**Background**

A regional education authority equips its technical colleges with small robot arms for training. Each joint needs a self-locking position servo: motor, gearing, position sensor and control in one unit. The arms stand in dry, heated classrooms. They are often switched off with a load raised, and students sometimes drive them against an obstacle. The authority buys by open tender and repairs the arms itself with ordinary tools and trade parts.

**Goals**

- Deliver 120 kg·cm (11.8 N·m) at the limit, as 12 kg on a 100 mm lever, and 2.5 N·m steadily.
- Turn at 30°/s or more, unloaded.
- Hold the full load with the supply off.
- Cover ±180°, resolve 0.1°, and know the position at switch-on.
- Survive being blocked under power.

**Constraints**

- Supply: 8 to 24 V DC, at most 26 W. Full torque and speed are needed at 24 V only.
- Bus: the colleges' four-wire bus (ground, B, A, 5 V) with 2.5 mm pitch plugs, chained from servo to servo.
- Output: the arms' hubs have an 8 mm D-bore, 7 mm over the flat and 15 mm long. The shaft must reach at least 19 mm beyond the bracket's inner face.
- Bracket: a flat 3 mm plate with holes for four M4 screws on 40 × 28 mm. Its 22 mm shaft hole is centred across the 28 mm and lies 11 mm inboard of one pair. Too long a screw must not damage the servo.
- Room behind the bracket, without plugged cables: 135 mm long, 45 mm wide, 60 mm deep. The plate may run the full length.
- Mass: at most 500 g, since each joint carries the next.
- Volume: 3,000 a year.
- Cost matters a good deal. This is a product of the lower middle price range, but its gears must outlast student use.

The designer's answer:

**What the joint must bear**

The limit load is 12 kg × 9.81 × 0.1 m = 11.8 N·m, with 118 N across the shaft. Heat is set by the steady 2.5 N·m. Holding without power and fitting a 60 mm depth settle the layout.

**Holding and turning the corner**

1. *A worm, not spur gears alone.* Through a spur train of the same ratio, 11.8 N·m would put 11.8 / 691 = 17 mN·m on the motor, or about 10 after losses. The motor's own drag is about 7, so the arm would sink, and a brake alone would have to hold it. An in-line unit would also put a 57 mm motor behind a 25 mm gearbox, which is too deep. A worm locks and turns the drive through 90°, so the motor lies along the bracket.

2. *The worm comes first, at the motor.* As the last stage, with a 26 mm wheel, it would take 11.8 / 0.013 = about 900 N of thrust. On the motor shaft it takes about 95 N, which falls on the motor's ball bearings. Whether they bear it must be settled with the motor's maker.

3. *One start and a 6.5 mm pitch diameter.* The lead angle is 4.4°, which locks from a friction of 0.073. Greased steel has 0.08 or more. The margin is thin, and a flatter worm would waste more of the motor's torque.

**Torque from motor to hub**

4. *Motor.* I choose a bought 555-size brushed motor: 24 V, 4,500 rpm, 0.44 A rated, 3.3 A stalled. Its constant is 24 V / 471 rad/s = 0.051 N·m/A.

5. *Ratio.* 27 × 33/12 × 31/10 × 33/11 = 691. This gives 4,500 / 691 = 6.5 rpm, or 39°/s.

6. *Breaking away.* Holding the supply to 1 A lets about 1.7 A flow in the standing motor, which gives 0.08 N·m. With 32% through the worm, 72% through the spur stages and 97% through the motor bearings, the output gets 0.08 × 691 × 0.223 = 12.3 N·m. These efficiencies are estimates.

7. *Running steadily.* With the worm at 42%, 2.9 N·m takes about 0.42 A, just under the motor's rating.

8. *Gears.* The output mesh carries 11.8 / 0.0132 = 894 N on a 10 mm face. I estimate 1,650 MPa on the flanks at the peak, so brass or soft steel is out. All gears are case-hardened 16MnCr5. Modules grow from 0.5 through 0.7 to 0.8 as the torque rises.

9. *Output bearings.* Two 8 mm oil-soaked bronze bushes stand 29 mm apart between centres. Gear and hub forces together put at most about 710 N on the rear one: 710 / (8 × 7.2) = 12 MPa between its chamfers. The front one bears over only 5.8 mm, beyond the shaft's relief groove, and has about 10 MPa. Ball bearings would cost more and gain little at 6.5 rpm.

10. *Pinion bearings.* The third shaft's lower bush is 4 mm in bore and 4 mm long. It takes up to about 750 N on some 3.2 mm of contact, or 59 MPa, too much for sintered bronze. PTFE-lined steel bushes bear about 140 MPa at slow speed, and their 0.75 mm wall suits the crowded case.

11. *Structure.* If the whole torque crosses from case to cover through the two 2.5 mm dowels, 34 mm apart, each has 11.8 / 0.034 = 347 N, or 71 MPa in shear.

**Four shafts in a 58 × 40 mm case**

12. *Stacked wheels.* The second wheel passes 0.4 mm above the output gear. The third wheel lies above the second and over the worm. In one row these three would measure 27.4 + 22.6 + 17.2 = 67 mm, longer than the whole case.

13. *Pinions cut on their shafts.* The second pinion's root is only 5.7 mm across, too little for a bore and a key. Wheels press onto knurls, and their bores are ground through the hardened case so that the knurls bite.

14. *A window for the motor screws.* The motor is tapped in its face, so its screws come from inside. A 26 mm wide window in the case's free end lets a straight driver reach both. A tongue on the cover closes it. A separate motor plate would add a part and a joint in the worm's centre distance.

15. *Mounting on the cover.* The M4 holes are blind, and 1.2 mm of metal remains beyond the drill's point. The mounting bosses stand 3 mm proud, so the plate clears the cover screws by 1.6 mm and the motor's ties by 1.5 mm.

**Position, wiring and obstruction**

16. *A magnet on the output shaft.* A motor encoder forgets the output's position at switch-off, and a potentiometer wears and has a dead sector. A disc magnet turns 0.7 mm behind the board, and a 12-bit chip on the board's outer face reads it: 360° / 4096 = 0.088°. The sensor needs no cable.

17. *Board.* It stands on four brass standoffs, 12.5 mm behind the case. Two four-pin headers chain the bus. The red and black motor leads run along the can under a tie to the screw terminal. The controller cuts the drive after 1 s of stall and limits the motor's five-minute heating current. A 1.5 A slow fuse guards the supply.

**Making 3,000 a year**

- Case and cover: die-cast A380, with bearing seats, threads and joint faces machined. Both together have about 60 g; zinc would add about 85 g and break the mass limit. The castings need draft, even walls and cored seats.
- Wheels: turned, hobbed, hardened, bore ground.
- Pinions: turned with their shafts, knurled, hobbed, hardened, journals ground between centres, so they keep centre holes.
- Worm and output shaft: turned, hardened and ground. The worm's flanks are polished in a barrel.
- Magnet holder: turned 6061 aluminium.
- Flux sleeve: a laser-cut 0.6 mm galvanised strip, rolled to spring onto the motor and add to its 1 mm can as a flux path.
- Board: two-layer FR4, all parts on one face.
- Bought: motor, bushes, dowels, shim, magnet, standoffs, screws, connectors, capacitors, ferrules, ties and bus plugs.

**Assembly and service**

1. Press four bushes and two dowels into the case.
2. Spring the sleeve onto the motor. Press on the worm with the motor shaft's rear end on an anvil, so its bearings take no force.
3. Fit the motor and drive its screws through the window.
4. Pick the thrust shim for 0.1 to 0.2 mm of end play. Load the output shaft with its gear.
5. Screw the first cluster down past the worm, then load the second and third. Grease them.
6. Press four bushes into the cover, close it over the dowels and drive four screws.
7. Press on the magnet holder and glue in the magnet.
8. Tie the front of the motor. Fit standoffs and board, clamp the ferruled motor leads and tie them down.
9. Set zero and test.

Once the outside cables are off, the board comes off with four screws and two leads. Changing the motor means opening the gearbox.

**Check against the brief**

- 11.8 N·m at 24 V: 12.3 estimated from rest, only 4% in hand; to be tested.
- 2.5 N·m steadily: 2.9 calculated; heating to be tested.
- 30°/s: met, 39 unloaded at 24 V.
- Holding unpowered: missed until the motor has a brake. By calculation the worm holds at rest, with a friction of 0.08 where 0.073 is needed. Shaking can lower the friction below 0.073, and then only the motor's drag helps; to be tested. A sinking arm can hurt a student, so before release the motor must get a spring-applied brake that opens only while the motor is driven. The model doesn't have this brake yet. It has still to be chosen: 17 mN·m on the motor shaft holds the full load without any friction, but that shaft stands only 1.5 mm out of the motor's rear, so the motor must be had with a longer one. With the brake, the servo must still work from 8 V, give 11.8 N·m at 24 V, and stay within 135 mm, 500 g and 26 W.
- ±180°: missed as drawn. The 4096 steps cover one turn, so only the two ends share a reading, and the controller's limits are set inside them. To reach both, the controller must tell them apart by storing which one the output last neared, each time that it passes 90° on the way there, and keep this through switch-off. This memory isn't in the model yet, and it works only if the output stays held unpowered. The output can't change ends while it is held. There is no mechanical stop.
- 0.1° and position at switch-on: the first is met, with steps of 0.088°. The second is sure only once the brake and that memory are in.
- Blocked under power: drive cut after 1 s; to be tested. Running into an obstacle, the motor can press with 0.08 × 691 × 0.42 × 0.72 × 0.97 = 16 N·m, and the rotor's inertia adds to it. The gears' stress under both must be worked out first.
- 8 to 24 V, 26 W: 1 A for the motor and 0.06 A for the electronics make 25.4 W at 24 V, with only 0.6 W in hand to keep the brake open; to be tested. At 8 V expect only about 7 N·m and 12°/s.
- Bus and chaining: two headers give the connections; communication to be tested.
- Shaft and bracket: met. The 8 mm shaft has 7 mm over its 15 mm flat and reaches 21.5 mm beyond the bracket's inner face, where 19 are asked. The M4 holes lie on 40 × 28 mm, one pair 11 mm from the shaft's axis. The 20 mm pilot enters the 22 mm hole, and too long a screw stops in its blind hole, short of the gears.
- Room: met without the brake, about 121 × 40 × 54 mm of the 135 × 45 × 60. That leaves 14 mm of length for the brake, whose fit must be checked.
- Mass: met without the brake, about 430 g as the sum of the pieces. The brake may add 70 g at most.
- Repair with ordinary tools and trade parts: partly missed. A new motor needs a worm pressed on, and gears, castings and board are special parts. Spare motors therefore come with the worm already on, and must come with the brake too once it is chosen. The authority must still be asked whether it will stock the other special parts.
- Gear life in student use: to be tested. The peak's 1,650 MPa exceeds the 1,500 or so that case-hardened flanks endure for long, so the life must be worked out from how often the arms reach the peak, which the authority must be asked.
- Cost: not costed; a costing for 3,000 a year, with the brake, is due before release.

Weak spots: tooth clearance at the output mesh alone allows 0.08 / 13.2 = 0.35° of play, and the other stages add to it. The board is bare and the gearbox has no seals, which suits dry classrooms only.

design.py (build123d, millimetres) builds the pieces and their assembly, and ends with product, the parts list, where each made piece names the folder of its shop programs. Its other words: bodies: what moves as one, the first standing still; joins: how the copies of a body hold; joints: a tree, each at 0 in the pose drawn; flexible: thin and springy; couples: gears, screws, belts and cables; cables: drawn only; order: each copy with the way it comes from, and how far; show: about six seconds of the product at work; stands: false if it is held, hung or bolted down; mounted: what a wall, door or bench holds; beside: lies by the product; part_of: the larger machine; in_place: wound, tied or threaded where it sits; yearly: how many are made in a year; spec: the ratings, loads, sizes and flows of such a product; lead: screwed in along its way; drives: what moves each axis; tools: tool points with their payload. Part 1 of 2:

FILE: design.py
"""Self-locking worm-gear servo: 8 to 24 V, 120 kg cm, 691 : 1, with a magnetic encoder on the output."""

import math

from build123d import *


UP = (Align.CENTER, Align.CENTER, Align.MIN)
DOWN = (Align.CENTER, Align.CENTER, Align.MAX)
LEAD_IN = 0.3  # chamfer on seats and spigots
DRILL_POINT = 140

# Gearbox. Its z is the output axis, from the case's back toward the cover; its x points to the motor.
CASE_L, CASE_W, CASE_H = 58, 40, 25
CASE_R, EDGE_R, ROOT_R = 2.5, 0.8, 0.8
FREE_END = -20  # from the output axis
MOTOR_END = FREE_END + CASE_L
WALL, MOTOR_WALL, FLOOR = 1.5, 2.6, 2.3
DRAFT_OUT, DRAFT_IN, DRAFT_BOSS = 1, 2, 6
WINDOW_W, WINDOW_SILL, WINDOW_DRAFT = 26, 5, 1.5  # the motor's screws ride through it on a straight driver
FIXING_X, FIXING_Y = 40, 28
FIXINGS = [(FREE_END + CASE_L / 2 + i * FIXING_X / 2, j * FIXING_Y / 2) for i in (-1, 1) for j in (-1, 1)]
FIXING_BOSS_D, STANDOFF_BOSS_H = 7.6, 2.5
CORNER_INSET, POST_W, POST_L, POST_R = 3, 5.2, 3.5, 1.68
CORNERS = [(x, j * (CASE_W / 2 - CORNER_INSET)) for x in (FREE_END + CORNER_INSET, MOTOR_END - CORNER_INSET) for j in (-1, 1)]
DOWEL_X, DOWEL_POST_L, DOWEL_D, DOWEL_L = 4, 5, 2.5, 8  # two dowels locate the cover, one in a hole and one in a slot
DOWEL_PRESS, DOWEL_SLIP, DOWEL_SLOT = 0.02, 0.02, 0.6
DOWELS = [(DOWEL_X, j * (CASE_W / 2 - CORNER_INSET)) for j in (-1, 1)]
CORNER_THREAD, CORNER_DRILL, CORNER_CLEAR = 2.5, 2.05, 2.9
CORNER_THREAD_DEPTH, CORNER_DRILL_DEPTH = 7, 8.5
REAR_BOSS_D, REAR_BOSS_H, REAR_NECK_D, REAR_NECK_H = 21, 2.5, 16.5, 4
SHAFT_BOSS_D, SHAFT_BOSS_H, BOSS_EDGE_R = 7.2, 3, 0.5
MOTOR_AXIS = 9.5  # above the case's back
MOTOR_SCREW_SPAN, MOTOR_SCREW_CLEAR, MOTOR_SCREW_GRIP = 19, 3.4, 3  # the inner pair of M3 in the motor's face
HEAD_SEAT_D, PILOT_DEPTH = 6.5, 4  # the seats of the screws' heads are faced through the window
COVER_T, COVER_EDGE_R, SEAM = 2, 0.6, 0.25
MOTOR_ROOM, MOTOR_ROOM_W, MOTOR_ROOM_ANGLE = 0.4, 19, 15  # the cover's edge stands back behind the motor's face
TONGUE_ROOT, TONGUE_TIP = 2.4, 1.4
COVER_BOSS_H, COVER_PAD_H, COVER_PAD_D, COVER_SHAFT_BOSS_D = 3, 5, 6.2, 8
MOUNT_THREAD, MOUNT_DRILL = 4, 3.3  # four M4 on 40 x 28 take the user's screws
MOUNT_THREAD_DEPTH, MOUNT_DRILL_DEPTH, MOUNT_CORE = 7, 8.2, 3  # blind, so that no screw reaches the gears
PILOT_D, PILOT_H = 20, 6
COVER_FACE = CASE_H + COVER_T
MOUNT_FACE = COVER_FACE + COVER_BOSS_H
PAD_FACE = CASE_H - COVER_PAD_H
DOWEL_FOOT = COVER_FACE - DOWEL_L

# Bushes and shim
BUSH_BORE, BUSH_OD, BUSH_L, BUSH_FLANGE, BUSH_T = 8, 12, 8, 16, 2
BUSH_SEAT, BUSH_POCKET, BUSH_PRESS = 2, 16.6, 0.04  # ISO 2795: s7 outside, in a seat of H7
SMALL_BUSH, MEDIUM_BUSH = (3, 4.5, 7), (4, 5.5, 9)  # wrapped bushes of the pinions, ISO 3547: bore, seat, flange
WRAPPED_L, WRAPPED_T, WRAPPED_THROAT, WRAPPED_PRESS = 4, 0.75, 0.5, 0.03
BUSH_MOUTH, WRAPPED_MOUTH = 0.5, WRAPPED_T  # chamfers of the seats, which clear the root of a flange and the bend of a wrapped one
SEAT_DEPTH, POST_TOP = 3.5, 2.8
JOURNAL_PLAY, JOURNAL_R, PINION_CENTRE_D = 0.03, 0.3, 1.4
CORE_STOCK, REAM_STOCK, REAM_SHORT = 0.5, 0.2, 0.5
THRUST_SHIM_D, THRUST_SHIM_T, END_PLAY = 14, 0.2, 0.2

# Gear train, case-hardened and greased: 27 x 33/12 x 31/10 x 33/11 = 691. Each pinion is cut on its shaft
PRESSURE_ANGLE, SHIFT, BACKLASH = 20, 0.35, 0.04
TOPPING = 0.1  # modules taken off the pinions' tips, for a wider land
WORM_MODULE, WORM_D, WORM_WHEEL_TEETH, WORM_WHEEL_W = 0.5, 6.5, 27, 5
WORM_ANGLE = math.degrees(math.asin(WORM_MODULE / WORM_D))  # 4.4 degrees: it locks from a friction of 0.073
WORM_LEAD = math.pi * WORM_MODULE / math.cos(math.radians(WORM_ANGLE))
WORM_OD, WORM_ROOT = WORM_D + 2 * WORM_MODULE, WORM_D - 2.5 * WORM_MODULE
WORM_GROOVE = WORM_LEAD / 2 + BACKLASH - 2.5 * WORM_MODULE * math.tan(math.radians(PRESSURE_ANGLE))  # width at the root
WORM_L, WORM_HUB_D, WORM_HUB_L, WORM_BORE, WORM_START = 11, 5.1, 3, 3.16, 5
WORM_WHEEL_D = WORM_WHEEL_TEETH * WORM_LEAD / math.pi
FIRST_MODULE, FIRST_PINION_TEETH, SECOND_WHEEL_TEETH, SECOND_WHEEL_W = 0.5, 12, 33, 3.2
SECOND_MODULE, SECOND_PINION_TEETH, THIRD_WHEEL_TEETH, THIRD_WHEEL_W = 0.7, 10, 31, 5.5
OUTPUT_MODULE, THIRD_PINION_TEETH, OUTPUT_GEAR_TEETH, OUTPUT_GEAR_W = 0.8, 11, 33, 10
FIRST_SEAT, SECOND_SEAT, THIRD_SEAT, OUTPUT_SEAT = 4.8, 5.4, 6, 9  # bores of the wheels, which are soft so that the knurls bite
FIRST_SHANK, SECOND_SHANK, THIRD_NECK, SEAT_TAPER, BORE_CHAMFER = 4.6, 5.2, 7, 0.8, 0.2
GEAR_PRESS = 0.03  # the shafts' seats are turned larger by this; their knurl, which stands 0.1 higher, is drawn smooth
FIRST_CENTRES = FIRST_MODULE * (FIRST_PINION_TEETH + SECOND_WHEEL_TEETH) / 2
SECOND_CENTRES = SECOND_MODULE * (SECOND_PINION_TEETH + THIRD_WHEEL_TEETH) / 2
OUTPUT_CENTRES = OUTPUT_MODULE * (THIRD_PINION_TEETH + OUTPUT_GEAR_TEETH) / 2
FIRST_X, SECOND_BEARING = 25.6, 170  # the first shaft, and the direction from it to the second


def polar(centre, radius, degrees):
    return centre[0] + radius * math.cos(math.radians(degrees)), centre[1] + radius * math.sin(math.radians(degrees))


def bearing(start, end):
    return math.degrees(math.atan2(end[1] - start[1], end[0] - start[0]))


OUTPUT_AT = (0, 0)
FIRST_AT = (FIRST_X, -(WORM_D + WORM_WHEEL_D) / 2)
SECOND_AT = polar(FIRST_AT, FIRST_CENTRES, SECOND_BEARING)
SECOND_SPAN = math.dist(OUTPUT_AT, SECOND_AT)
THIRD_SWING = math.degrees(math.acos((OUTPUT_CENTRES**2 + SECOND_SPAN**2 - SECOND_CENTRES**2) / (2 * OUTPUT_CENTRES * SECOND_SPAN)))
THIRD_AT = polar(OUTPUT_AT, OUTPUT_CENTRES, bearing(OUTPUT_AT, SECOND_AT) + THIRD_SWING)
SHAFTS = [(FIRST_AT, SMALL_BUSH, PAD_FACE), (SECOND_AT, MEDIUM_BUSH, CASE_H), (THIRD_AT, MEDIUM_BUSH, CASE_H)]  # place, bush, its seat in the cover
LOBE_AT = min(FIXINGS, key=lambda place: math.dist(place, FIRST_AT))  # this standoff's boss runs into the first shaft's

# Heights of the gears above the case's back
LAND, GEAR_GAP = 0.3, 0.4  # from a shaft's shoulder to its gear, and between wheels that overlap
SHAFT_FOOT = POST_TOP + WRAPPED_T
FIRST_TOP, SHAFT_TOP = PAD_FACE - WRAPPED_T - END_PLAY, CASE_H - WRAPPED_T - END_PLAY
OUTPUT_GEAR_Z = BUSH_SEAT + BUSH_T + THRUST_SHIM_T
WORM_WHEEL_Z = MOTOR_AXIS - WORM_WHEEL_W / 2
SECOND_WHEEL_Z = OUTPUT_GEAR_Z + OUTPUT_GEAR_W + GEAR_GAP
THIRD_WHEEL_Z = SHAFT_TOP - LAND - THIRD_WHEEL_W
FIRST_PINION_Z, SECOND_PINION_Z = WORM_WHEEL_Z + WORM_WHEEL_W, SECOND_WHEEL_Z + SECOND_WHEEL_W
THIRD_PINION_TOP = OUTPUT_GEAR_Z + OUTPUT_GEAR_W + LAND
FIRST_PINION_W, SECOND_PINION_W = FIRST_TOP - LAND - FIRST_PINION_Z, SHAFT_TOP - LAND - SECOND_PINION_Z
THIRD_PINION_W, THIRD_NECK_L = THIRD_PINION_TOP - SHAFT_FOOT - LAND, THIRD_WHEEL_Z - THIRD_PINION_TOP

# Each pinion's shaft from its teeth to the far shoulder, as diameter and distance
FIRST_KNURL, SECOND_KNURL, THIRD_KNURL = FIRST_SEAT + GEAR_PRESS, SECOND_SEAT + GEAR_PRESS, THIRD_SEAT + GEAR_PRESS
FIRST_TAIL = [(FIRST_KNURL, 0), (FIRST_KNURL, WORM_WHEEL_W), (FIRST_SHANK, WORM_WHEEL_W + SEAT_TAPER), (FIRST_SHANK, FIRST_PINION_Z - SHAFT_FOOT)]
SECOND_TAIL = [(SECOND_KNURL, 0), (SECOND_KNURL, SECOND_WHEEL_W), (SECOND_SHANK, SECOND_WHEEL_W + SEAT_TAPER), (SECOND_SHANK, SECOND_PINION_Z - SHAFT_FOOT)]
THIRD_TAIL = [(THIRD_NECK, 0), (THIRD_NECK, THIRD_NECK_L), (THIRD_KNURL, THIRD_NECK_L), (THIRD_KNURL, THIRD_NECK_L + THIRD_WHEEL_W),
              (THIRD_KNURL - 2 * LAND, SHAFT_TOP - THIRD_PINION_TOP)]

# Output shaft, in the gearbox's heights: 8 mm D-shaft, 7 over the flat
JOURNAL_D, SHAFT_TIP, FLAT_ACROSS, FLAT_L, TIP_CHAMFER = BUSH_BORE - JOURNAL_PLAY, 51.5, 7, 15, 0.5
FLAT_TURN = 209  # direction of the flat at the encoder's zero
COLLAR_D, COLLAR_END = 11, CASE_H - END_PLAY
STUB_D, STUB_L, STUB_PRESS, SHAFT_SHOULDER = 5, 3.6, 0.03, -4.5
RELIEF_R, RELIEF_DEPTH, RELIEF_W, RELIEF_ANGLE = 0.6, 0.2, 2, 15  # relief groove DIN 509 E at the collar
CENTRE_D = 2.4  # centre holes
HOLDER_D, HOLDER_L, MAGNET_D, MAGNET_T, GLUE_PLAY = 9, 7.3, 6, 2.5, 0.05

# Motor, 555 size. Its z is the shaft, from the can's front; its -x is up, its y points to the board's side.
CAN_D, CAN_L, CAN_WALL, CAN_R = 35.8, 57, 1, 1.2
MOTOR_BOSS_D, MOTOR_BOSS_H, MOTOR_PILOT = 13, 4.5, 13.05
MOTOR_THREAD, MOTOR_THREAD_L, MOTOR_OUTER_SPAN = 3, 3, 25
MOTOR_HOLES = [place for side in (-1, 1) for place in ((side * MOTOR_SCREW_SPAN / 2, 0), (0, side * MOTOR_OUTER_SPAN / 2))]
MOTOR_SHAFT_D, MOTOR_SHAFT_OUT = 3.17, WORM_START + WORM_L  # the ram that presses the worm on stops on the shaft's tip
MOTOR_SHAFT_REAR, MOTOR_SHAFT_ROOM = 1.5, 1  # its rear end stands out of the cap, and on the press's anvil
VENT_AT, VENT_L, VENT_W = -45.5, 15.5, 4.2
NOTCH_W, NOTCH_DEPTH = 3, 1.2
REAR_CAP_T, REAR_CAP_BOSS_D, REAR_CAP_BOSS_H = 1, 10, 3.5
MOTOR_BEARING_D, MOTOR_BEARING_L = 8, 3.5
CORE_D, CORE_FRONT, CORE_L, CORE_TEETH, AIR_GAP, END_TURNS = 23.6, -9, 30, 5, 0.4, 4.5
FIELD_FRONT, FIELD_L, FIELD_ARC = -6.5, 35, 130
COMMUTATOR_D, COMMUTATOR_L, BRUSH_AT, BRUSH_W, BRUSH_L = 9, 9, -48.5, 4, 8
TAG_R, TAG_L, TAG_SECTION = 9, 5, (0.5, 2.8)
SLEEVE_T, SLEEVE_L, SLEEVE_START, SLEEVE_GRIP, SLEEVE_GAP = 0.6, 35.5, -5, 0.2, 3  # the gap is in degrees
SLEEVE_KEY_W, SLEEVE_KEY_L, DIMPLE_D = 2.2, 2.4, 1.8
TIE_W, TIE_T, TIE_HEAD = 3.2, 1.1, (4.2, 4.6, 5.6)
FRONT_TIE_AT, REAR_TIE_AT = -2.9, -42.4
FRONT_HEAD_TURN = -50
REAR_HEAD_TURN, REAR_HEAD_TILT = 81, -20
LEAD_D, LEADS_R, LEADS_TURN = 1.8, 2.7, 92

# Driver board. Its x and y are the product's y and z.
STANDOFF_THREAD, STANDOFF_DRILL, STANDOFF_L, STANDOFF_AF, STANDOFF_STUD, STANDOFF_SOCKET = 3, 2.5, 10, 4.7, 5, 6
BOARD_L, BOARD_W, BOARD_T, BOARD_R, BOARD_HOLE = CASE_L, 39, 1.6, 1.5, 3.2
BOARD_CENTRE = (CASE_L / 2, CASE_W / 2)
BOARD_FIXINGS = [(x - FREE_END, CASE_W / 2 - y) for x, y in FIXINGS]
BOARD_BACK = STANDOFF_BOSS_H + STANDOFF_L
ENCODER_AT = (-FREE_END, CASE_W / 2)
TERMINAL_AT, TERMINAL_PITCH, TERMINAL_DRILL = (52.4, CASE_W / 2), 5, 1.3
TERMINAL_FRONT, TERMINAL_BACK, TERMINAL_H, TERMINAL_SHOULDER, TERMINAL_ENTRY = 3.9, 3.7, 10.2, 6.8, 3.2
TERMINAL_POLES = [(k - 1.5) * TERMINAL_PITCH for k in range(4)]  # supply minus and plus, then the motor's two
HEADERS_AT, HEADER_PITCH, HEADER_DRILL = [(5.4, 22.7), (11.4, 22.7)], 2.5, 0.85  # Molex 5267, mates with 5264
HEADER_L, HEADER_W, HEADER_H, HEADER_WALL, HEADER_OFFSET = 12.4, 4.9, 6, 0.6, -0.65
HEADER_POLES = [(k - 1.5) * HEADER_PITCH for k in range(4)]
TERMINAL_HOLES = [(TERMINAL_AT[0], TERMINAL_AT[1] + pole) for pole in TERMINAL_POLES]
HEADER_HOLES = [(x, y + pole) for x, y in HEADERS_AT for pole in HEADER_POLES]
COMMAND_HOLES, COMMAND_DRILL = [(3.2, 14.6 - k * 2.54) for k in range(3)], 0.7  # pulse or voltage command, 5 V and ground
PROGRAM_HOLES, PROGRAM_DRILL = [(14.2 + k * 2.2, 2.4) for k in range(4)], 0.5
BULK_AT, BULK_D, BULK_H = (43.4, 25), 8, 10.2
SMALL_CANS_AT, SMALL_CANS_TURN, SMALL_CAN_D, SMALL_CAN_H = [(24.2, 35.4), (41.3, 34.3)], (180, 90), 5, 5.4

# Bus cable, coiled beside the servo: x, y, z and the twist of its four wires
WIRE_D, WIRE_PITCH = 1.3, 1.4
PLUG_W, PLUG_L, PLUG_T, PLUG_NOSE_T = 12.4, 9, 4.2, 3.2
NEAR_PLUG = Plane((38, 56.5, 8.7), x_dir=(-0.5, 0.58, -0.64), z_dir=(-0.42, -0.81, -0.41))
FAR_PLUG = Plane((50.5, 110.5, PLUG_T / 2), x_dir=(-0.1, -1, 0), z_dir=(1, -0.1, 0))
COIL = [(43.5, 65, 12, 35), (52, 73, 10, 20), (60, 76, 4.5, 0), (66.5, 69.5, 2, 0), (63.5, 56.5, 1.5, 0), (54.5, 50.5, 1, 0),
        (42, 57.5, 1, 0), (37.5, 73.5, 2, 0), (42.5, 87, 3.5, 0), (54, 90, 4, 0), (65.5, 81.5, 4.5, 30), (74, 70.5, 5, 90),
        (80.5, 59.5, 6.5, 160), (77.5, 50, 7.5, 180), (66.5, 46, 7, 180), (54, 48, 5.5, 180), (47, 56, 4, 180), (47, 68, 7, 180),
        (51, 80, 7, 180), (63, 78.5, 8, 180), (72, 67.5, 7.5, 180), (75.5, 56, 5, 180), (72, 43.5, 5, 180), (61.5, 40, 7, 180),
        (50.5, 47, 7.5, 180), (44.5, 61, 6, 180), (46, 75, 2, 180), (46, 89, 1, 180), (43.5, 103, 2, 180)]

# Where the sub-assemblies lie in the product
COVER_SIDE, BOARD_SIDE, MOTOR_SIDE, FREE_SIDE = (-1, 0, 0), (1, 0, 0), (0, 1, 0), (0, -1, 0)
GEARBOX = Plane((0, -FREE_END, CASE_W / 2), x_dir=MOTOR_SIDE, z_dir=COVER_SIDE).location
MOTOR = Plane((-MOTOR_AXIS, CASE_L, CASE_W / 2), x_dir=(0, 0, -1), z_dir=FREE_SIDE).location
BOARD = Plane((BOARD_BACK, 0, 0), x_dir=MOTOR_SIDE, z_dir=BOARD_SIDE).location


def slope(degrees):
    return math.tan(math.radians(degrees))


def turned(outline):
    """A solid of revolution about z from (radius, z) corners."""
    with BuildPart() as solid:
        with BuildSketch(Plane.XZ) as section:
            Polygon(*outline, align=None)
        revolve(section.sketch, Axis.Z)
    return solid.part


def blind_hole(d, depth, drill_d, drill_depth, flat=False, mouth=LEAD_IN):
    """A reamed or tapped hole below z = 0: lead-in, finished length, and the drill's end."""
    point = 0 if flat else drill_d / 2 / slope(DRILL_POINT / 2)
    return turned([(0, 0), (d / 2 + mouth, 0), (d / 2, -mouth), (d / 2, -depth), (drill_d / 2, -depth), (drill_d / 2, -drill_depth), (0, -drill_depth - point)])


def wrapped_seat(d):
    """The blind seat of a pinion's bush, H7."""
    return blind_hole(d, SEAT_DEPTH, d - REAM_STOCK, SEAT_DEPTH + REAM_SHORT, flat=True, mouth=WRAPPED_MOUTH)


def through_hole(d, length, mouth=LEAD_IN):
    """A hole below z = 0 with a lead-in at its mouth."""
    return turned([(0, 0), (d / 2 + mouth, 0), (d / 2, -mouth), (d / 2, -length), (0, -length)])


def gear_bore(d, length):
    """A bore above z = 0, chamfered at both ends."""
    mouth = d / 2 + BORE_CHAMFER
    return turned([(0, 0), (mouth, 0), (d / 2, BORE_CHAMFER), (d / 2, length - BORE_CHAMFER), (mouth, length), (0, length)])


def boss(d, height, edge=0):
    """A cast boss on z = 0, d across at its foot, its top edge rounded."""
    top = (d / 2 - abs(height) * slope(DRAFT_BOSS), height)
    with BuildPart() as solid:
        with BuildSketch(Plane.XZ) as section:
            Polygon((0, 0), (d / 2, 0), top, (0, height), align=None)
            if edge:
                fillet(section.vertices().sort_by_distance(top)[0], edge)
        revolve(section.sketch, Axis.Z)
    return solid.part


def core_pin(d, length):
    """The die's pin that cores a blind hole: its tip on z = 0, d across at its root."""
    with BuildPart() as pin:
        Cone(d / 2 - length * slope(DRAFT_IN), d / 2, length, align=UP)
        fillet(pin.edges().sort_by(Axis.Z)[0], ROOT_R)
    return pin.part


def edges_at(part, z, inside):
    """The edges at one height that lie inside the gearbox's outline by more than a margin."""
    level = [e for e in part.edges() if abs(e.bounding_box().min.Z - z) < 1e-3 and abs(e.bounding_box().max.Z - z) < 1e-3]
    return [e for e in level if FREE_END + inside < (e @ 0.5).X < MOTOR_END - inside and abs((e @ 0.5).Y) < CASE_W / 2 - inside]


def case_outside(stock=0):
    """The gear case as its die's cavity forms it; stock lies on the faces that are machined."""
    longer = 0.8  # draft and stock of the motor's face
    with BuildPart() as outside:
        with BuildSketch(Plane.XY.offset(CASE_H + stock)):
            with Locations((FREE_END + (CASE_L + longer) / 2, 0)):
                RectangleRounded(CASE_L + longer, CASE_W, CASE_R)
        extrude(amount=-CASE_H - stock, taper=DRAFT_OUT)
        fillet(outside.faces().sort_by(Axis.Z)[0].edges(), EDGE_R)
        with Locations(*[place for place in FIXINGS if place != LOBE_AT]):
            add(boss(FIXING_BOSS_D, -STANDOFF_BOSS_H - stock), rotation=(0, 0, 45))
        with BuildSketch():
            SlotCenterPoint((Vector(LOBE_AT) + Vector(FIRST_AT)) / 2, FIRST_AT, FIXING_BOSS_D)
        extrude(amount=-STANDOFF_BOSS_H - stock, taper=DRAFT_BOSS)
        with Locations(SECOND_AT, THIRD_AT):
            add(boss(SHAFT_BOSS_D, -SHAFT_BOSS_H, BOSS_EDGE_R), rotation=(0, 0, 45))
        add(boss(REAR_BOSS_D, -REAR_BOSS_H, BOSS_EDGE_R))
        fillet(edges_at(outside.part, 0, CASE_R - 0.5), ROOT_R)
        add(boss(REAR_NECK_D, -REAR_NECK_H, BOSS_EDGE_R))
    return outside.part


def case_room(stock=0):
    """The inside of the gear case as its die's core forms it: room, window and the cored seats of the bushes."""
    left, right, side = FREE_END + WALL, MOTOR_END - MOTOR_WALL, CASE_W / 2 - WALL
    post = CASE_W / 2 - POST_W
    before, after = DOWEL_X - DOWEL_POST_L / 2, DOWEL_X + DOWEL_POST_L / 2
    half = [(left, post), (left + POST_L, post), (left + POST_L, side), (before, side), (before, post), (after, post), (after, side),
            (right - POST_L, side), (right - POST_L, post), (right, post)]
    top = CASE_H + stock
    with BuildPart() as room:
        with BuildSketch(Plane.XY.offset(top)) as outline:
            Polygon(*[(x, -y) for x, y in half], *half[::-1], align=None)
            fillet(outline.vertices(), POST_R)
        extrude(amount=FLOOR - top, taper=DRAFT_IN)
        fillet(room.faces().sort_by(Axis.Z)[0].edges(), ROOT_R)
        for place, (_, seat, flange), _ in SHAFTS:  # low, cored posts under the pinions' bushes
            with Locations((*place, FLOOR)):
                add(boss(flange + 0.2, POST_TOP + stock - FLOOR), mode=Mode.SUBTRACT)
            with Locations((*place, POST_TOP - SEAT_DEPTH)):
                add(core_pin(seat - CORE_STOCK, SEAT_DEPTH + stock))
        with BuildSketch(Plane.YZ.offset(FREE_END - 1)) as window:
            wide = WINDOW_W / 2 + (top - WINDOW_SILL) * slope(WINDOW_DRAFT)
            Polygon((-WINDOW_W / 2, WINDOW_SILL), (WINDOW_W / 2, WINDOW_SILL), (wide, top), (-wide, top), align=None)
            fillet(window.vertices().group_by(Axis.Y)[0], ROOT_R)
        extrude(amount=WALL + 3)
        with Locations((0, 0, FLOOR)):
            add(boss(BUSH_OD - CORE_STOCK, -FLOOR - REAR_NECK_H))
    return room.part


def make_gear_case():
    with BuildPart() as case:
        add(case_outside())
        add(case_room(), mode=Mode.SUBTRACT)
        split(bisect_by=Plane.YZ.offset(MOTOR_END), keep=Keep.BOTTOM)  # the motor's face
        with Locations((0, 0, BUSH_SEAT)):  # seat of the rear bush, 12 H7
            Cylinder(BUSH_POCKET / 2, FLOOR - BUSH_SEAT, align=UP, mode=Mode.SUBTRACT)
            add(through_hole(BUSH_OD, BUSH_SEAT + REAR_NECK_H, BUSH_MOUTH), mode=Mode.SUBTRACT)
        for place, (_, seat, _), _ in SHAFTS:
            with Locations((*place, POST_TOP)):
                add(wrapped_seat(seat), mode=Mode.SUBTRACT)
        with Locations(*[(x, y, CASE_H) for x, y in DOWELS]):
            add(blind_hole(DOWEL_D - DOWEL_PRESS, CASE_H - DOWEL_FOOT, DOWEL_D - REAM_STOCK, CASE_H - DOWEL_FOOT + REAM_SHORT), mode=Mode.SUBTRACT)
        with Locations(*[(x, y, CASE_H) for x, y in CORNERS]):
            add(blind_hole(CORNER_THREAD, CORNER_THREAD_DEPTH, CORNER_DRILL, CORNER_DRILL_DEPTH), mode=Mode.SUBTRACT)
        with Locations(*[Location((x, y, -STANDOFF_BOSS_H), (180, 0, 0)) for x, y in FIXINGS]):
            add(through_hole(STANDOFF_THREAD, STANDOFF_BOSS_H + FLOOR + 0.1), mode=Mode.SUBTRACT)
        motor_face = Plane((MOTOR_END, 0, MOTOR_AXIS), x_dir=(0, 1, 0), z_dir=(1, 0, 0))
        with Locations(motor_face):  # pilot and screws of the motor
            add(through_hole(MOTOR_PILOT, PILOT_DEPTH), mode=Mode.SUBTRACT)
            with GridLocations(MOTOR_SCREW_SPAN, 0, 2, 1):
                Cylinder(MOTOR_SCREW_CLEAR / 2, MOTOR_SCREW_GRIP, align=DOWN, mode=Mode.SUBTRACT)
        with Locations(motor_face.offset(-MOTOR_SCREW_GRIP)):  # seats of their heads
            with GridLocations(MOTOR_SCREW_SPAN, 0, 2, 1):
                Cylinder(HEAD_SEAT_D / 2, 1, align=DOWN, mode=Mode.SUBTRACT)
    return case.part


def cover_outside(stock=0):
    """The cover's plate and outer bosses, as its die's cavity forms them."""
    with BuildPart() as outside:
        with BuildSketch(Plane.XY.offset(CASE_H)):
            with Locations((FREE_END + CASE_L / 2, 0)):
                RectangleRounded(CASE_L, CASE_W, CASE_R)
            with Locations((MOTOR_END - MOTOR_ROOM / 2, 0)):  # room for the motor's face
                Trapezoid(MOTOR_ROOM_W, MOTOR_ROOM, MOTOR_ROOM_ANGLE, rotation=90, mode=Mode.SUBTRACT)
        extrude(amount=COVER_T, taper=DRAFT_IN)
        fillet(outside.faces().sort_by(Axis.Z)[-1].edges(), COVER_EDGE_R)
        with Locations((0, 0, COVER_FACE)):
            with Locations(*FIXINGS):
                add(boss(FIXING_BOSS_D - 0.6, COVER_BOSS_H + stock))
            with Locations(SECOND_AT, THIRD_AT):
                add(boss(COVER_SHAFT_BOSS_D, COVER_BOSS_H - 0.2, BOSS_EDGE_R))
            add(boss(PILOT_D, PILOT_H))
        fillet(edges_at(outside.part, COVER_FACE, CASE_R - 0.5), COVER_EDGE_R)
        fillet(outside.faces().sort_by(Axis.Z)[-1].edges(), COVER_EDGE_R)
    return outside.part


def mount_cores(stock=0):
    """The cavity's pins that core the mounting holes."""
    return [Pos(x, y, MOUNT_FACE - MOUNT_THREAD_DEPTH) * core_pin(MOUNT_CORE, MOUNT_THREAD_DEPTH + stock) for x, y in FIXINGS]


def cover_casting(stock=0):
    """The cover as cast: plate, tongue, inner bosses and the cored seats of the bushes."""
    tip = WINDOW_SILL + SEAM
    length, cores = CASE_H - tip, mount_cores(stock)
    with BuildPart() as casting:
        add(cover_outside(stock))
        with Locations(*[(x, y, CASE_H) for x, y in FIXINGS]):  # close the mounting holes
            add(boss(COVER_PAD_D, -COVER_PAD_H))
        with Locations((*FIRST_AT, CASE_H)):
            add(boss(COVER_SHAFT_BOSS_D, -COVER_PAD_H - stock))
        fillet(edges_at(casting.part, CASE_H, CASE_R - 0.5), BOSS_EDGE_R)
        with BuildSketch(Plane.YZ.offset(FREE_END)) as tongue:  # closes the case's window
            narrow = WINDOW_W / 2 - SEAM
            wide = narrow + length * slope(WINDOW_DRAFT)
            Polygon((-narrow, tip), (narrow, tip), (wide, CASE_H), (-wide, CASE_H), align=None)
            fillet(tongue.vertices().group_by(Axis.Y)[0], ROOT_R)
        face_on = extrude(amount=2 * TONGUE_ROOT, mode=Mode.PRIVATE)
        with BuildSketch(Plane.XZ) as side:
            lean, heel = FREE_END + length * slope(DRAFT_OUT), (FREE_END + TONGUE_ROOT, CASE_H)
            Polygon((lean, tip), (lean + TONGUE_TIP, tip), heel, (heel[0] + 1, CASE_H), (heel[0] + 1, CASE_H + 1), (FREE_END, CASE_H), align=None)
            fillet(side.vertices().sort_by_distance(heel)[0], ROOT_R)
        add(face_on & extrude(amount=CASE_W / 2, both=True, mode=Mode.PRIVATE))
        with Locations((0, 0, CASE_H)):
            add(boss(BUSH_POCKET - 0.4, BUSH_T - stock), mode=Mode.SUBTRACT)
        for place, (_, seat, _), face in SHAFTS:
            with Locations(Location((*place, face + SEAT_DEPTH), (180, 0, 0))):
                add(core_pin(seat - CORE_STOCK, SEAT_DEPTH + stock), mode=Mode.SUBTRACT)
        with Locations((0, 0, COVER_FACE - stock)):
            add(boss(BUSH_OD - CORE_STOCK, PILOT_H + stock), mode=Mode.SUBTRACT)
        add(cores, mode=Mode.SUBTRACT)
    return casting.part


def make_cover():
    with BuildPart() as cover:
        add(cover_casting())
        with Locations(Location((0, 0, COVER_FACE), (180, 0, 0))):  # seat of the front bush, 12 H7
            Cylinder(BUSH_POCKET / 2, BUSH_T, align=UP, mode=Mode.SUBTRACT)
            add(through_hole(BUSH_OD, PILOT_H, BUSH_MOUTH), mode=Mode.SUBTRACT)
        for place, (_, seat, _), face in SHAFTS:
            with Locations(Location((*place, face), (180, 0, 0))):
                add(wrapped_seat(seat), mode=Mode.SUBTRACT)
        with Locations(Location((*DOWELS[0], CASE_H), (180, 0, 0))):
            add(through_hole(DOWEL_D + DOWEL_SLIP, COVER_T), mode=Mode.SUBTRACT)
        with BuildSketch(Plane.XY.offset(CASE_H)):
            with Locations(DOWELS[1]):
                SlotCenterToCenter(DOWEL_SLOT, DOWEL_D + DOWEL_SLIP, rotation=90)
        extrude(amount=COVER_T, mode=Mode.SUBTRACT)
        chamfer(cover.edges(Select.LAST).group_by(Axis.Z)[0], LEAD_IN)
        with Locations(*[(x, y, MOUNT_FACE) for x, y in FIXINGS]):
            add(blind_hole(MOUNT_THREAD, MOUNT_THREAD_DEPTH, MOUNT_DRILL, MOUNT_DRILL_DEPTH), mode=Mode.SUBTRACT)
        with Locations(*[(x, y, COVER_FACE) for x, y in CORNERS]):
            Cylinder(CORNER_CLEAR / 2, COVER_T, align=DOWN, mode=Mode.SUBTRACT)
    return cover.part


def tip_diameter(module, teeth, shift, helix=0, topping=0):
    return module * (teeth / math.cos(math.radians(helix)) + 2 + 2 * shift - 2 * topping)


def gear_outline(module, teeth, shift, helix=0, topping=0):
    """Involute teeth, the first one on +x."""
    pitch = module * teeth / math.cos(math.radians(helix)) / 2
    base = pitch * math.cos(math.radians(PRESSURE_ANGLE))
    tip = tip_diameter(module, teeth, shift, helix, topping) / 2
    root = tip - (2.25 - topping) * module
    thickness = math.pi * pitch / teeth + 2 * shift * module * slope(PRESSURE_ANGLE) - BACKLASH

    def half_angle(radius):
        roll, at_pitch = math.acos(min(base / radius, 1)), math.radians(PRESSURE_ANGLE)
        return math.degrees(thickness / 2 / pitch + math.tan(at_pitch) - at_pitch - math.tan(roll) + roll)

    foot = root + 0.3 * module  # where the round root meets the flank
    radii = [foot + (tip - foot) * k / 5 for k in range(6)]
    with BuildSketch() as outline:
        with BuildLine():
            for k in range(teeth):
                middle = 360 * k / teeth
                rising = [polar((0, 0), r, middle - half_angle(r)) for r in radii]
                falling = [polar((0, 0), r, middle + half_angle(r)) for r in reversed(radii)]
                Spline(*rising)
                RadiusArc(rising[-1], falling[0], -tip)
                Spline(*falling)
                ThreePointArc(falling[-1], polar((0, 0), root, middle + 180 / teeth), polar((0, 0), foot, middle + 360 / teeth - half_angle(foot)))
        make_face()
    return outline.sketch


def pinion_outline(width, bush, tail, stock=0):
    """A pinion's shaft before and behind its teeth, as radius and z; stock lies on the journals."""
    journal, land, teeth = (bush[0] - JOURNAL_PLAY) / 2 + stock, tail[0][0] / 2, WRAPPED_L + LAND
    shoulder = teeth + width + tail[-1][1]
    end = shoulder + WRAPPED_L
    return ([(journal - LEAD_IN, 0), (journal, LEAD_IN), (journal, WRAPPED_L), (land, WRAPPED_L), (land, teeth)],
            [*[(d / 2, teeth + width + z) for d, z in tail], (journal, shoulder), (journal, end - LEAD_IN), (journal - LEAD_IN, end)])


def pinion(module, teeth, width, bush, tail):
    """A pinion that is cut on its shaft, with a knurled seat for its wheel and a journal at each end."""
    before, behind = pinion_outline(width, bush, tail)
    centre, end = PINION_CENTRE_D / 2, behind[-1][1]
    with BuildPart() as gear:
        with BuildSketch(Plane.XZ) as section:
            Polygon((0, centre), (centre, 0), *before, *behind, (centre, end), (0, end - centre), align=None)
            fillet([section.vertices().sort_by_distance(corner)[0] for corner in (before[2], behind[-3])], JOURNAL_R)
        revolve(axis=Axis.Z)
        with BuildSketch(Plane.XY.offset(WRAPPED_L + LAND)):
            add(gear_outline(module, teeth, SHIFT, topping=TOPPING))
        extrude(amount=width)
    return gear.part


def wheel(module, teeth, width, seat):
    """A spur wheel that is pressed on a knurl, up to a shoulder that holds it square."""
    with BuildPart() as gear:
        extrude(gear_outline(module, teeth, -SHIFT), amount=width)
        add(gear_bore(seat, width), mode=Mode.SUBTRACT)
    return gear.part


def make_first_pinion():
    return pinion(FIRST_MODULE, FIRST_PINION_TEETH, FIRST_PINION_W, SMALL_BUSH, FIRST_TAIL)


def make_second_pinion():
    return pinion(SECOND_MODULE, SECOND_PINION_TEETH, SECOND_PINION_W, MEDIUM_BUSH, SECOND_TAIL)


def make_third_pinion():
    return pinion(OUTPUT_MODULE, THIRD_PINION_TEETH, THIRD_PINION_W, MEDIUM_BUSH, THIRD_TAIL)


def make_second_wheel():
    return wheel(FIRST_MODULE, SECOND_WHEEL_TEETH, SECOND_WHEEL_W, SECOND_SEAT)


def make_third_wheel():
    return wheel(SECOND_MODULE, THIRD_WHEEL_TEETH, THIRD_WHEEL_W, THIRD_SEAT)


def make_output_gear():
    return wheel(OUTPUT_MODULE, OUTPUT_GEAR_TEETH, OUTPUT_GEAR_W, OUTPUT_SEAT)


WORM_WHEEL_LEAD = math.pi * WORM_WHEEL_D / slope(WORM_ANGLE)
WORM_WHEEL_TWIST = 360 * WORM_WHEEL_W / WORM_WHEEL_LEAD


def make_worm_wheel():
    """Helical and without a throat, since it is screwed in along its axis past the fitted worm; hardened steel bears the point contact."""
    teeth = gear_outline(WORM_MODULE, WORM_WHEEL_TEETH, 0, WORM_ANGLE).face()
    with BuildPart() as gear:
        add(Solid.extrude_linear_with_rotation(teeth, (0, 0, 0), (0, 0, WORM_WHEEL_W), WORM_WHEEL_TWIST))  # right-handed, at the worm's lead angle
        add(gear_bore(FIRST_SEAT, WORM_WHEEL_W), mode=Mode.SUBTRACT)
    return gear.part


WORM_MESH = MOTOR_END - FIRST_X - WORM_START  # along the worm, where a groove faces the wheel
WORM_CHAMFER = 0.6
WORM_BLANK = [(0, 0), (WORM_HUB_D / 2, 0), (WORM_HUB_D / 2, WORM_HUB_L), (WORM_OD / 2, WORM_HUB_L),
              (WORM_OD / 2, WORM_L - WORM_CHAMFER), (WORM_OD / 2 - WORM_CHAMFER, WORM_L), (0, WORM_L)]


def make_worm():
    outer = WORM_OD / 2 + 0.1
    mouth = WORM_GROOVE / 2 + (outer - WORM_ROOT / 2) * slope(PRESSURE_ANGLE)
    with BuildPart() as groove:  # one turn, right-handed
        with BuildLine() as path:
            Helix(WORM_LEAD, WORM_LEAD, WORM_D / 2)
        with BuildSketch(Plane.XZ):
            Polygon((WORM_ROOT / 2, -WORM_GROOVE / 2), (outer, -mouth), (outer, mouth), (WORM_ROOT / 2, WORM_GROOVE / 2), align=None)
        sweep(path=path.line, is_frenet=True)
    with BuildPart() as worm:
        add(turned(WORM_BLANK))
        for turn in range(-4, 3):
            with Locations((0, 0, WORM_MESH + (turn + 0.5) * WORM_LEAD)):
                add(groove.part, mode=Mode.SUBTRACT)
        add(gear_bore(WORM_BORE, WORM_L), mode=Mode.SUBTRACT)  # soft, and 0.01 tight on the motor's knurled shaft
    return worm.part


def shaft_outline(stock=0):
    """The output shaft from its rear end to its tip; stock lies on the rounds that are ground."""
    stub, journal, seat = (STUB_D + STUB_PRESS) / 2 + stock, JOURNAL_D / 2 + stock, (OUTPUT_SEAT + GEAR_PRESS) / 2
    rear, seat_start, collar = SHAFT_SHOULDER - STUB_L, OUTPUT_GEAR_Z + END_PLAY + stock, OUTPUT_GEAR_Z + OUTPUT_GEAR_W
    neck, run_out = JOURNAL_D / 2 - RELIEF_DEPTH, COLLAR_END + RELIEF_W - RELIEF_DEPTH / slope(RELIEF_ANGLE)
    return [(stub - LEAD_IN, rear), (stub, rear + LEAD_IN), (stub, SHAFT_SHOULDER),  # stub for the magnet holder
            (journal - LEAD_IN, SHAFT_SHOULDER), (journal, SHAFT_SHOULDER + LEAD_IN), (journal, seat_start),  # rear journal
            (seat, seat_start + seat - journal), (seat, collar),  # knurled seat of the gear
            (COLLAR_D / 2, collar), (COLLAR_D / 2, COLLAR_END),  # collar
            (neck, COLLAR_END), (neck, run_out), (journal, run_out + (journal - neck) / slope(RELIEF_ANGLE)),  # relief groove
            (journal, SHAFT_TIP - TIP_CHAMFER), (journal - TIP_CHAMFER, SHAFT_TIP)]  # front journal and output end


def make_output_shaft():
    rear, centre = SHAFT_SHOULDER - STUB_L, CENTRE_D / 2
    with BuildPart() as shaft:
        with BuildSketch(Plane.XZ) as section:
            Polygon((0, rear + centre), (centre, rear), *shaft_outline(), (centre, SHAFT_TIP), (0, SHAFT_TIP - centre), align=None)
            fillet(section.vertices().sort_by_distance((JOURNAL_D / 2, COLLAR_END))[0], RELIEF_R)
        revolve(axis=Axis.Z)
        with Locations((FLAT_ACROSS - JOURNAL_D / 2, 0, SHAFT_TIP)):
            Box(JOURNAL_D, JOURNAL_D, FLAT_L, align=(Align.MIN, Align.CENTER, Align.MAX), mode=Mode.SUBTRACT)
    return shaft.part


def make_magnet_holder():
    """Keeps the magnet clear of the steel shaft and close behind the board."""
    with BuildPart() as holder:
        Cylinder(HOLDER_D / 2, HOLDER_L, align=UP)
        Hole(STUB_D / 2)
        with Locations((0, 0, HOLDER_L)):
            Cylinder((MAGNET_D + GLUE_PLAY) / 2, MAGNET_T, align=DOWN, mode=Mode.SUBTRACT)
        rims = holder.edges().filter_by(GeomType.CIRCLE).group_by(Axis.Z)
        chamfer(rims[0] + rims[-1], LEAD_IN)
    return holder.part


SLEEVE_R = CAN_D / 2 - SLEEVE_GRIP


def make_flux_sleeve():
    """Rolled closer than the can, and drawn so: it springs open onto it. Its gap lies underneath, its key on top."""
    with BuildPart() as sleeve:
        with BuildSketch(Plane.XZ.rotated((0, 0, SLEEVE_GAP / 2))):
            with Locations((SLEEVE_R, 0)):
                Rectangle(SLEEVE_T, SLEEVE_L, align=(Align.MIN, Align.MAX))
        revolve(axis=Axis.Z, revolution_arc=360 - SLEEVE_GAP)
        with BuildSketch(Plane.YZ):
            SlotOverall(2 * SLEEVE_KEY_L, SLEEVE_KEY_W, rotation=90)
        extrude(amount=-CAN_D, mode=Mode.SUBTRACT)
    return sleeve.part


def make_driver_board():
    with BuildPart() as board:
        with BuildSketch():
            with Locations(BOARD_CENTRE):
                RectangleRounded(BOARD_L, BOARD_W, BOARD_R)
            with Locations(*BOARD_FIXINGS):
                Circle(BOARD_HOLE / 2, mode=Mode.SUBTRACT)
            with Locations(*TERMINAL_HOLES):
                Circle(TERMINAL_DRILL / 2, mode=Mode.SUBTRACT)
            with Locations(*HEADER_HOLES):
                Circle(HEADER_DRILL / 2, mode=Mode.SUBTRACT)
            with Locations(*COMMAND_HOLES):
                Circle(COMMAND_DRILL / 2, mode=Mode.SUBTRACT)
            with Locations(*PROGRAM_HOLES):
                Circle(PROGRAM_DRILL / 2, mode=Mode.SUBTRACT)
        extrude(amount=BOARD_T)
    return board.part


# Bought: the motor

CAN_BORE = CAN_D - 2 * CAN_WALL
HOLDER_FRONT = BRUSH_AT - BRUSH_W / 2  # face of the brush plate
MOTOR_BEARINGS = [MOTOR_BOSS_H - CAN_WALL - MOTOR_BEARING_L, -CAN_L - REAR_CAP_BOSS_H + REAR_CAP_T]


def make_motor_can():
    with BuildPart() as can:
        Cylinder(CAN_D / 2, CAN_L, align=DOWN)
        fillet(can.edges().sort_by(Axis.Z)[-1], CAN_R)
        Cylinder(MOTOR_BOSS_D / 2, MOTOR_BOSS_H, align=UP)
        fillet(can.edges().sort_by(Axis.Z)[-1], CAN_R)
        with Locations((0, 0, -CAN_WALL)):
            Cylinder(CAN_BORE / 2, CAN_L, align=DOWN, mode=Mode.SUBTRACT)
            Cylinder(MOTOR_BEARING_D / 2, MOTOR_BOSS_H, align=UP, mode=Mode.SUBTRACT)
        Cylinder(MOTOR_SHAFT_D / 2 + MOTOR_SHAFT_ROOM, MOTOR_BOSS_H, align=UP, mode=Mode.SUBTRACT)
        with Locations(*MOTOR_HOLES):  # drawn and tapped collars
            Cylinder(MOTOR_THREAD / 2 + CAN_WALL, MOTOR_THREAD_L, align=DOWN)
            Cylinder(MOTOR_THREAD / 2, MOTOR_THREAD_L, align=DOWN, mode=Mode.SUBTRACT)
        with BuildSketch(Plane.YZ):  # vents over the brushes
            with Locations((0, VENT_AT)):
                SlotOverall(VENT_L, VENT_W)
        extrude(amount=CAN_D, both=True, mode=Mode.SUBTRACT)
        with Locations((0, 0, -CAN_L)):  # staking notches of the rear cap
            with PolarLocations(CAN_D / 2, 4, start_angle=45):
                Box(3 * CAN_WALL, NOTCH_W, NOTCH_DEPTH, align=UP, mode=Mode.SUBTRACT)
        with Locations((0.2 - CAN_D / 2, 0, SLEEVE_START - SLEEVE_KEY_L + SLEEVE_KEY_W / 2)):  # keys the flux sleeve
            Cylinder(DIMPLE_D / 2, SLEEVE_T + 0.2, rotation=(0, -90, 0), align=UP)
    return can.part


def make_motor_cap():
    with BuildPart() as cap:
        with Locations((0, 0, -CAN_L)):
            Cylinder(CAN_BORE / 2, REAR_CAP_T, align=UP)
            Cylinder(REAR_CAP_BOSS_D / 2, REAR_CAP_BOSS_H, align=DOWN)
            with GridLocations(2 * TAG_R, 0, 2, 1):
                Box(2.4, 4.8, REAR_CAP_T, align=UP, mode=Mode.SUBTRACT)
        fillet(cap.edges().sort_by(Axis.Z)[0], REAR_CAP_T)
        with Locations((0, 0, MOTOR_BEARINGS[1])):
            Cylinder(MOTOR_BEARING_D / 2, MOTOR_BEARING_L, align=UP, mode=Mode.SUBTRACT)
            Cylinder(MOTOR_SHAFT_D / 2 + MOTOR_SHAFT_ROOM, REAR_CAP_T, align=DOWN, mode=Mode.SUBTRACT)
    return cap.part


def make_motor_bearing():
    """The motor's own ball bearings take the worm's thrust; each is drawn as one ring"""
    with BuildPart() as ring:
        Cylinder(MOTOR_BEARING_D / 2, MOTOR_BEARING_L, align=UP)
        Hole(MOTOR_SHAFT_D / 2 + 0.02)
    return ring.part


def make_field_magnet():
    inner = CORE_D / 2 + AIR_GAP
    with BuildPart() as magnet:
        with BuildSketch(Plane.XZ.rotated((0, 0, 90 - FIELD_ARC / 2))):
            with Locations((inner, FIELD_FRONT)):
                Rectangle(CAN_BORE / 2 - inner, FIELD_L, align=(Align.MIN, Align.MAX))
        revolve(axis=Axis.Z, revolution_arc=FIELD_ARC)
    return magnet.part


def make_brush_plate():
    with BuildPart() as plate:
        with Locations((0, 0, HOLDER_FRONT)):
            Cylinder(CAN_BORE / 2, CAN_L - REAR_CAP_T + HOLDER_FRONT, align=DOWN)
            with GridLocations(COMMUTATOR_D + 2 + BRUSH_L + 1, 0, 2, 1):  # brush boxes
                Box(BRUSH_L + 1, BRUSH_W + 2, BRUSH_W + 1, align=UP)
            Box(COMMUTATOR_D + 2 * BRUSH_L, BRUSH_W, BRUSH_W, align=UP, mode=Mode.SUBTRACT)
        Cylinder(COMMUTATOR_D / 2 + 1, CAN_L, align=DOWN, mode=Mode.SUBTRACT)
        with Locations((0, 0, HOLDER_FRONT)):
            with GridLocations(2 * TAG_R, 0, 2, 1):
                Box(*TAG_SECTION, CAN_L, align=DOWN, mode=Mode.SUBTRACT)
    return plate.part


def make_motor_brush():
    with BuildPart() as brush:
        with Locations((0, 0, BRUSH_AT)):
            Box(COMMUTATOR_D / 2 + BRUSH_L, BRUSH_W, BRUSH_W, align=(Align.MIN, Align.CENTER, Align.CENTER))
            Cylinder(COMMUTATOR_D / 2 + 0.02, BRUSH_W, mode=Mode.SUBTRACT)
    return brush.part


def make_motor_tag():
    with BuildPart() as tag:
        with Locations((TAG_R, 0, HOLDER_FRONT)):
            Box(*TAG_SECTION, CAN_L + TAG_L + HOLDER_FRONT, align=DOWN)
    return tag.part


def make_motor_shaft():
    rear = -CAN_L - REAR_CAP_BOSS_H - MOTOR_SHAFT_REAR
    with BuildPart() as shaft:
        with Locations((0, 0, rear)):
            Cylinder(MOTOR_SHAFT_D / 2, MOTOR_SHAFT_OUT - rear, align=UP)
        chamfer(shaft.edges().filter_by(GeomType.CIRCLE), LEAD_IN)
        with Locations((0, 0, MOTOR_BEARINGS[0] - 1.1), (0, 0, MOTOR_BEARINGS[1] + MOTOR_BEARING_L + 0.1)):  # collars that take the worm's thrust
            Cylinder(3, 1, align=UP)
    return shaft.part


def armature_slots():
    with BuildSketch() as slots:
        Circle(CORE_D / 2 - 1.5)
        Circle(4, mode=Mode.SUBTRACT)
        with PolarLocations(CORE_D / 4, CORE_TEETH):
            Rectangle(CORE_D / 2, 3, mode=Mode.SUBTRACT)
    return slots.sketch


def make_armature_core():
    with BuildPart() as core:
        with BuildSketch(Plane.XY.offset(CORE_FRONT)):
            Circle(CORE_D / 2)
            add(armature_slots(), mode=Mode.SUBTRACT)
            with PolarLocations(CORE_D / 2 - 1, CORE_TEETH, start_angle=180 / CORE_TEETH):
                Rectangle(3, 2, mode=Mode.SUBTRACT)
            Circle(MOTOR_SHAFT_D / 2, mode=Mode.SUBTRACT)
        extrude(amount=-CORE_L)
    return core.part


def make_armature_winding():
    with BuildPart() as winding:
        with Locations((0, 0, CORE_FRONT), (0, 0, CORE_FRONT - CORE_L - END_TURNS)):
            Cylinder(CORE_D / 2 - 1.5, END_TURNS, align=UP)
        rims = winding.edges().filter_by(GeomType.CIRCLE).group_by(Axis.Z)
        fillet(rims[0] + rims[-1], END_TURNS - 0.5)
        with BuildSketch(Plane.XY.offset(CORE_FRONT)):
            add(armature_slots())
        extrude(amount=-CORE_L)
        Cylinder(3, CAN_L, align=DOWN, mode=Mode.SUBTRACT)
    return winding.part

def make_commutator():
    with BuildPart() as commutator:
        with Locations((0, 0, CORE_FRONT - CORE_L - END_TURNS)):
            Cylinder(COMMUTATOR_D / 2, COMMUTATOR_L, align=DOWN)
            with PolarLocations(COMMUTATOR_D / 2, CORE_TEETH):
                Box(1.6, 0.4, COMMUTATOR_L, align=DOWN, mode=Mode.SUBTRACT)
            Cylinder(MOTOR_SHAFT_D / 2, COMMUTATOR_L, align=DOWN, mode=Mode.SUBTRACT)
    return commutator.part


# Bought: bearings and fasteners


def make_bush():
    with BuildPart() as bush:
        with Locations((0, 0, BUSH_T)):
            Cylinder((BUSH_OD + BUSH_PRESS) / 2, BUSH_L, align=DOWN)
        Cylinder(BUSH_FLANGE / 2, BUSH_T, align=UP)
        Hole(BUSH_BORE / 2)
        rims = bush.edges().filter_by(GeomType.CIRCLE).group_by(Axis.Z)
        chamfer(rims[0] + rims[-1], 0.4)
    return bush.part


def wrapped_bush(bore, seat, flange):
    """Its flange stands on z = 0."""
    with BuildPart() as bush:
        with Locations((0, 0, WRAPPED_T)):
            Cylinder((seat + WRAPPED_PRESS) / 2, WRAPPED_L, align=DOWN)
        chamfer(bush.edges().sort_by(Axis.Z)[0], LEAD_IN)
        Cylinder(flange / 2, WRAPPED_T, align=UP)
        Hole(bore / 2)
        fillet(bush.edges().group_by(Axis.Z)[-1].sort_by(SortBy.RADIUS)[0], WRAPPED_THROAT)
    return bush.part


def make_small_bush():
    return wrapped_bush(*SMALL_BUSH)


def make_medium_bush():
    return wrapped_bush(*MEDIUM_BUSH)


def rod(d, length, edge):
    with BuildPart() as piece:
        Cylinder(d / 2, length, align=UP)
        chamfer(piece.edges().filter_by(GeomType.CIRCLE), edge)
    return piece.part


def make_dowel():
    return rod(DOWEL_D, DOWEL_L, LEAD_IN)


def make_encoder_magnet():
    return rod(MAGNET_D, MAGNET_T, 0.15)


def make_thrust_shim():
    with BuildPart() as ring:
        Cylinder(THRUST_SHIM_D / 2, THRUST_SHIM_T, align=UP)
        Hole(BUSH_BORE / 2 + 0.03)
    return ring.part


def pan_screw(d, length, head_d, head_h):
    with BuildPart() as screw:
        Cylinder(head_d / 2, head_h, align=UP)
        fillet(screw.edges().sort_by(Axis.Z)[-1], 0.6 * head_h)
        Cylinder(d / 2, length, align=DOWN)
        chamfer(screw.edges().sort_by(Axis.Z)[0], 0.12 * d)
        for turn in (0, 90):  # cross recess
            with BuildSketch(Plane.XZ.rotated((0, 0, turn))):
                Polygon((-0.52 * d, head_h), (-0.15 * d, 0.3 * head_h), (0.15 * d, 0.3 * head_h), (0.52 * d, head_h), align=None)
            extrude(amount=0.11 * d, both=True, mode=Mode.SUBTRACT)
    return screw.part


def button_screw(d, length, head_d, head_h, key):
    """Button head with a hexagon socket."""
    rim, crown = (head_d / 2, 0.2), (0.63 * key, head_h)
    with BuildPart() as screw:
        with BuildSketch(Plane.XZ):
            with BuildLine():
                Polyline(crown, (0, head_h), (0, 0), (head_d / 2, 0), rim)
                RadiusArc(rim, crown, -0.55 * head_d)
            make_face()
        revolve(axis=Axis.Z)
        Cylinder(d / 2, length, align=DOWN)
        chamfer(screw.edges().sort_by(Axis.Z)[0], LEAD_IN)
        with BuildSketch(Plane.XY.offset(head_h)):
            RegularPolygon(key / 2, 6, major_radius=False)
        extrude(amount=-0.7 * head_h, mode=Mode.SUBTRACT)
    return screw.part


def make_cover_screw():
    return button_screw(CORNER_THREAD, 8, 4.7, 1.4, 1.5)


def make_motor_screw():
    return button_screw(MOTOR_THREAD, MOTOR_SCREW_GRIP + MOTOR_THREAD_L, 5.7, 1.65, 2)


def make_board_screw():
    return pan_screw(STANDOFF_THREAD, 6, 5.6, 2.4)


def make_standoff():
    with BuildPart() as standoff:
        Cylinder(0.59 * STANDOFF_AF, STANDOFF_L, align=UP)
        chamfer(standoff.edges().filter_by(GeomType.CIRCLE), 0.4)
        with BuildSketch():
            RegularPolygon(STANDOFF_AF / 2, 6, major_radius=False)
        extrude(amount=STANDOFF_L, mode=Mode.INTERSECT)
        with Locations((0, 0, STANDOFF_L)):
            Cylinder(STANDOFF_THREAD / 2, STANDOFF_SOCKET, align=DOWN, mode=Mode.SUBTRACT)
        Cylinder(STANDOFF_THREAD / 2, STANDOFF_STUD, align=DOWN)
        chamfer(standoff.edges().group_by(Axis.Z)[0], LEAD_IN)
    return standoff.part


def tie_outline(grow, bundle):
    """What a tie is drawn round: the can, and a bundle of that radius that lies on it."""
    with BuildSketch() as outline:
        Circle(CAN_D / 2 + grow)
        if bundle:
            spread = math.degrees(math.acos(1 - 2 * bundle / CAN_D))
            hump = polar((0, 0), CAN_D / 2, LEADS_TURN)
            with Locations(hump):
                Circle(bundle + grow)
            sides = LEADS_TURN - spread, LEADS_TURN + spread
            Polygon((0, 0), polar((0, 0), CAN_D / 2 + grow, sides[0]), polar(hump, bundle + grow, sides[0]),
                    polar(hump, bundle + grow, sides[1]), polar((0, 0), CAN_D / 2 + grow, sides[1]), align=None)
    return outline.sketch


def cable_tie(bundle, head_turn, head_tilt):
    with BuildPart() as tie:
        extrude(tie_outline(TIE_T, bundle), amount=TIE_W / 2, both=True)
        with Locations(Location((*polar((0, 0), CAN_D / 2 + bundle + TIE_HEAD[0] / 2, head_turn), 0), head_turn + head_tilt)):
            Box(*TIE_HEAD)
            Box(TIE_HEAD[0] + 1.4, TIE_T, TIE_W)  # the tail, cut short
        extrude(tie_outline(0, bundle), amount=TIE_HEAD[2], both=True, mode=Mode.SUBTRACT)
    return tie.part


def make_front_tie():
    return cable_tie(0, FRONT_HEAD_TURN, 0)


def make_rear_tie():
    return cable_tie(LEADS_R, REAR_HEAD_TURN, REAR_HEAD_TILT)


# Bought: parts that stand on the board, and the cable's plugs

CLAMP, CLAMP_FLOOR = (5.4, 3.6, 5), 0.8  # a terminal's cage, and the housing under it
CLAMP_TOP = CLAMP_FLOOR + CLAMP[2]
CLAMP_THREAD, CLAMP_SCREW_L, CLAMP_HEAD_D, CLAMP_HEAD_H = 2.5, 3.9, 3.4, 1.6
FERRULE_D, FERRULE_L, FERRULE_IN = 1.3, 6, 1.5  # on the motor's leads
CLAMP_SEAT, CLAMP_MOUTH = TERMINAL_ENTRY - FERRULE_D / 2, (2.6, 1.9)
CLAMP_PIN, HEADER_PIN, PIN_BELOW = 1, 0.7, 3.4
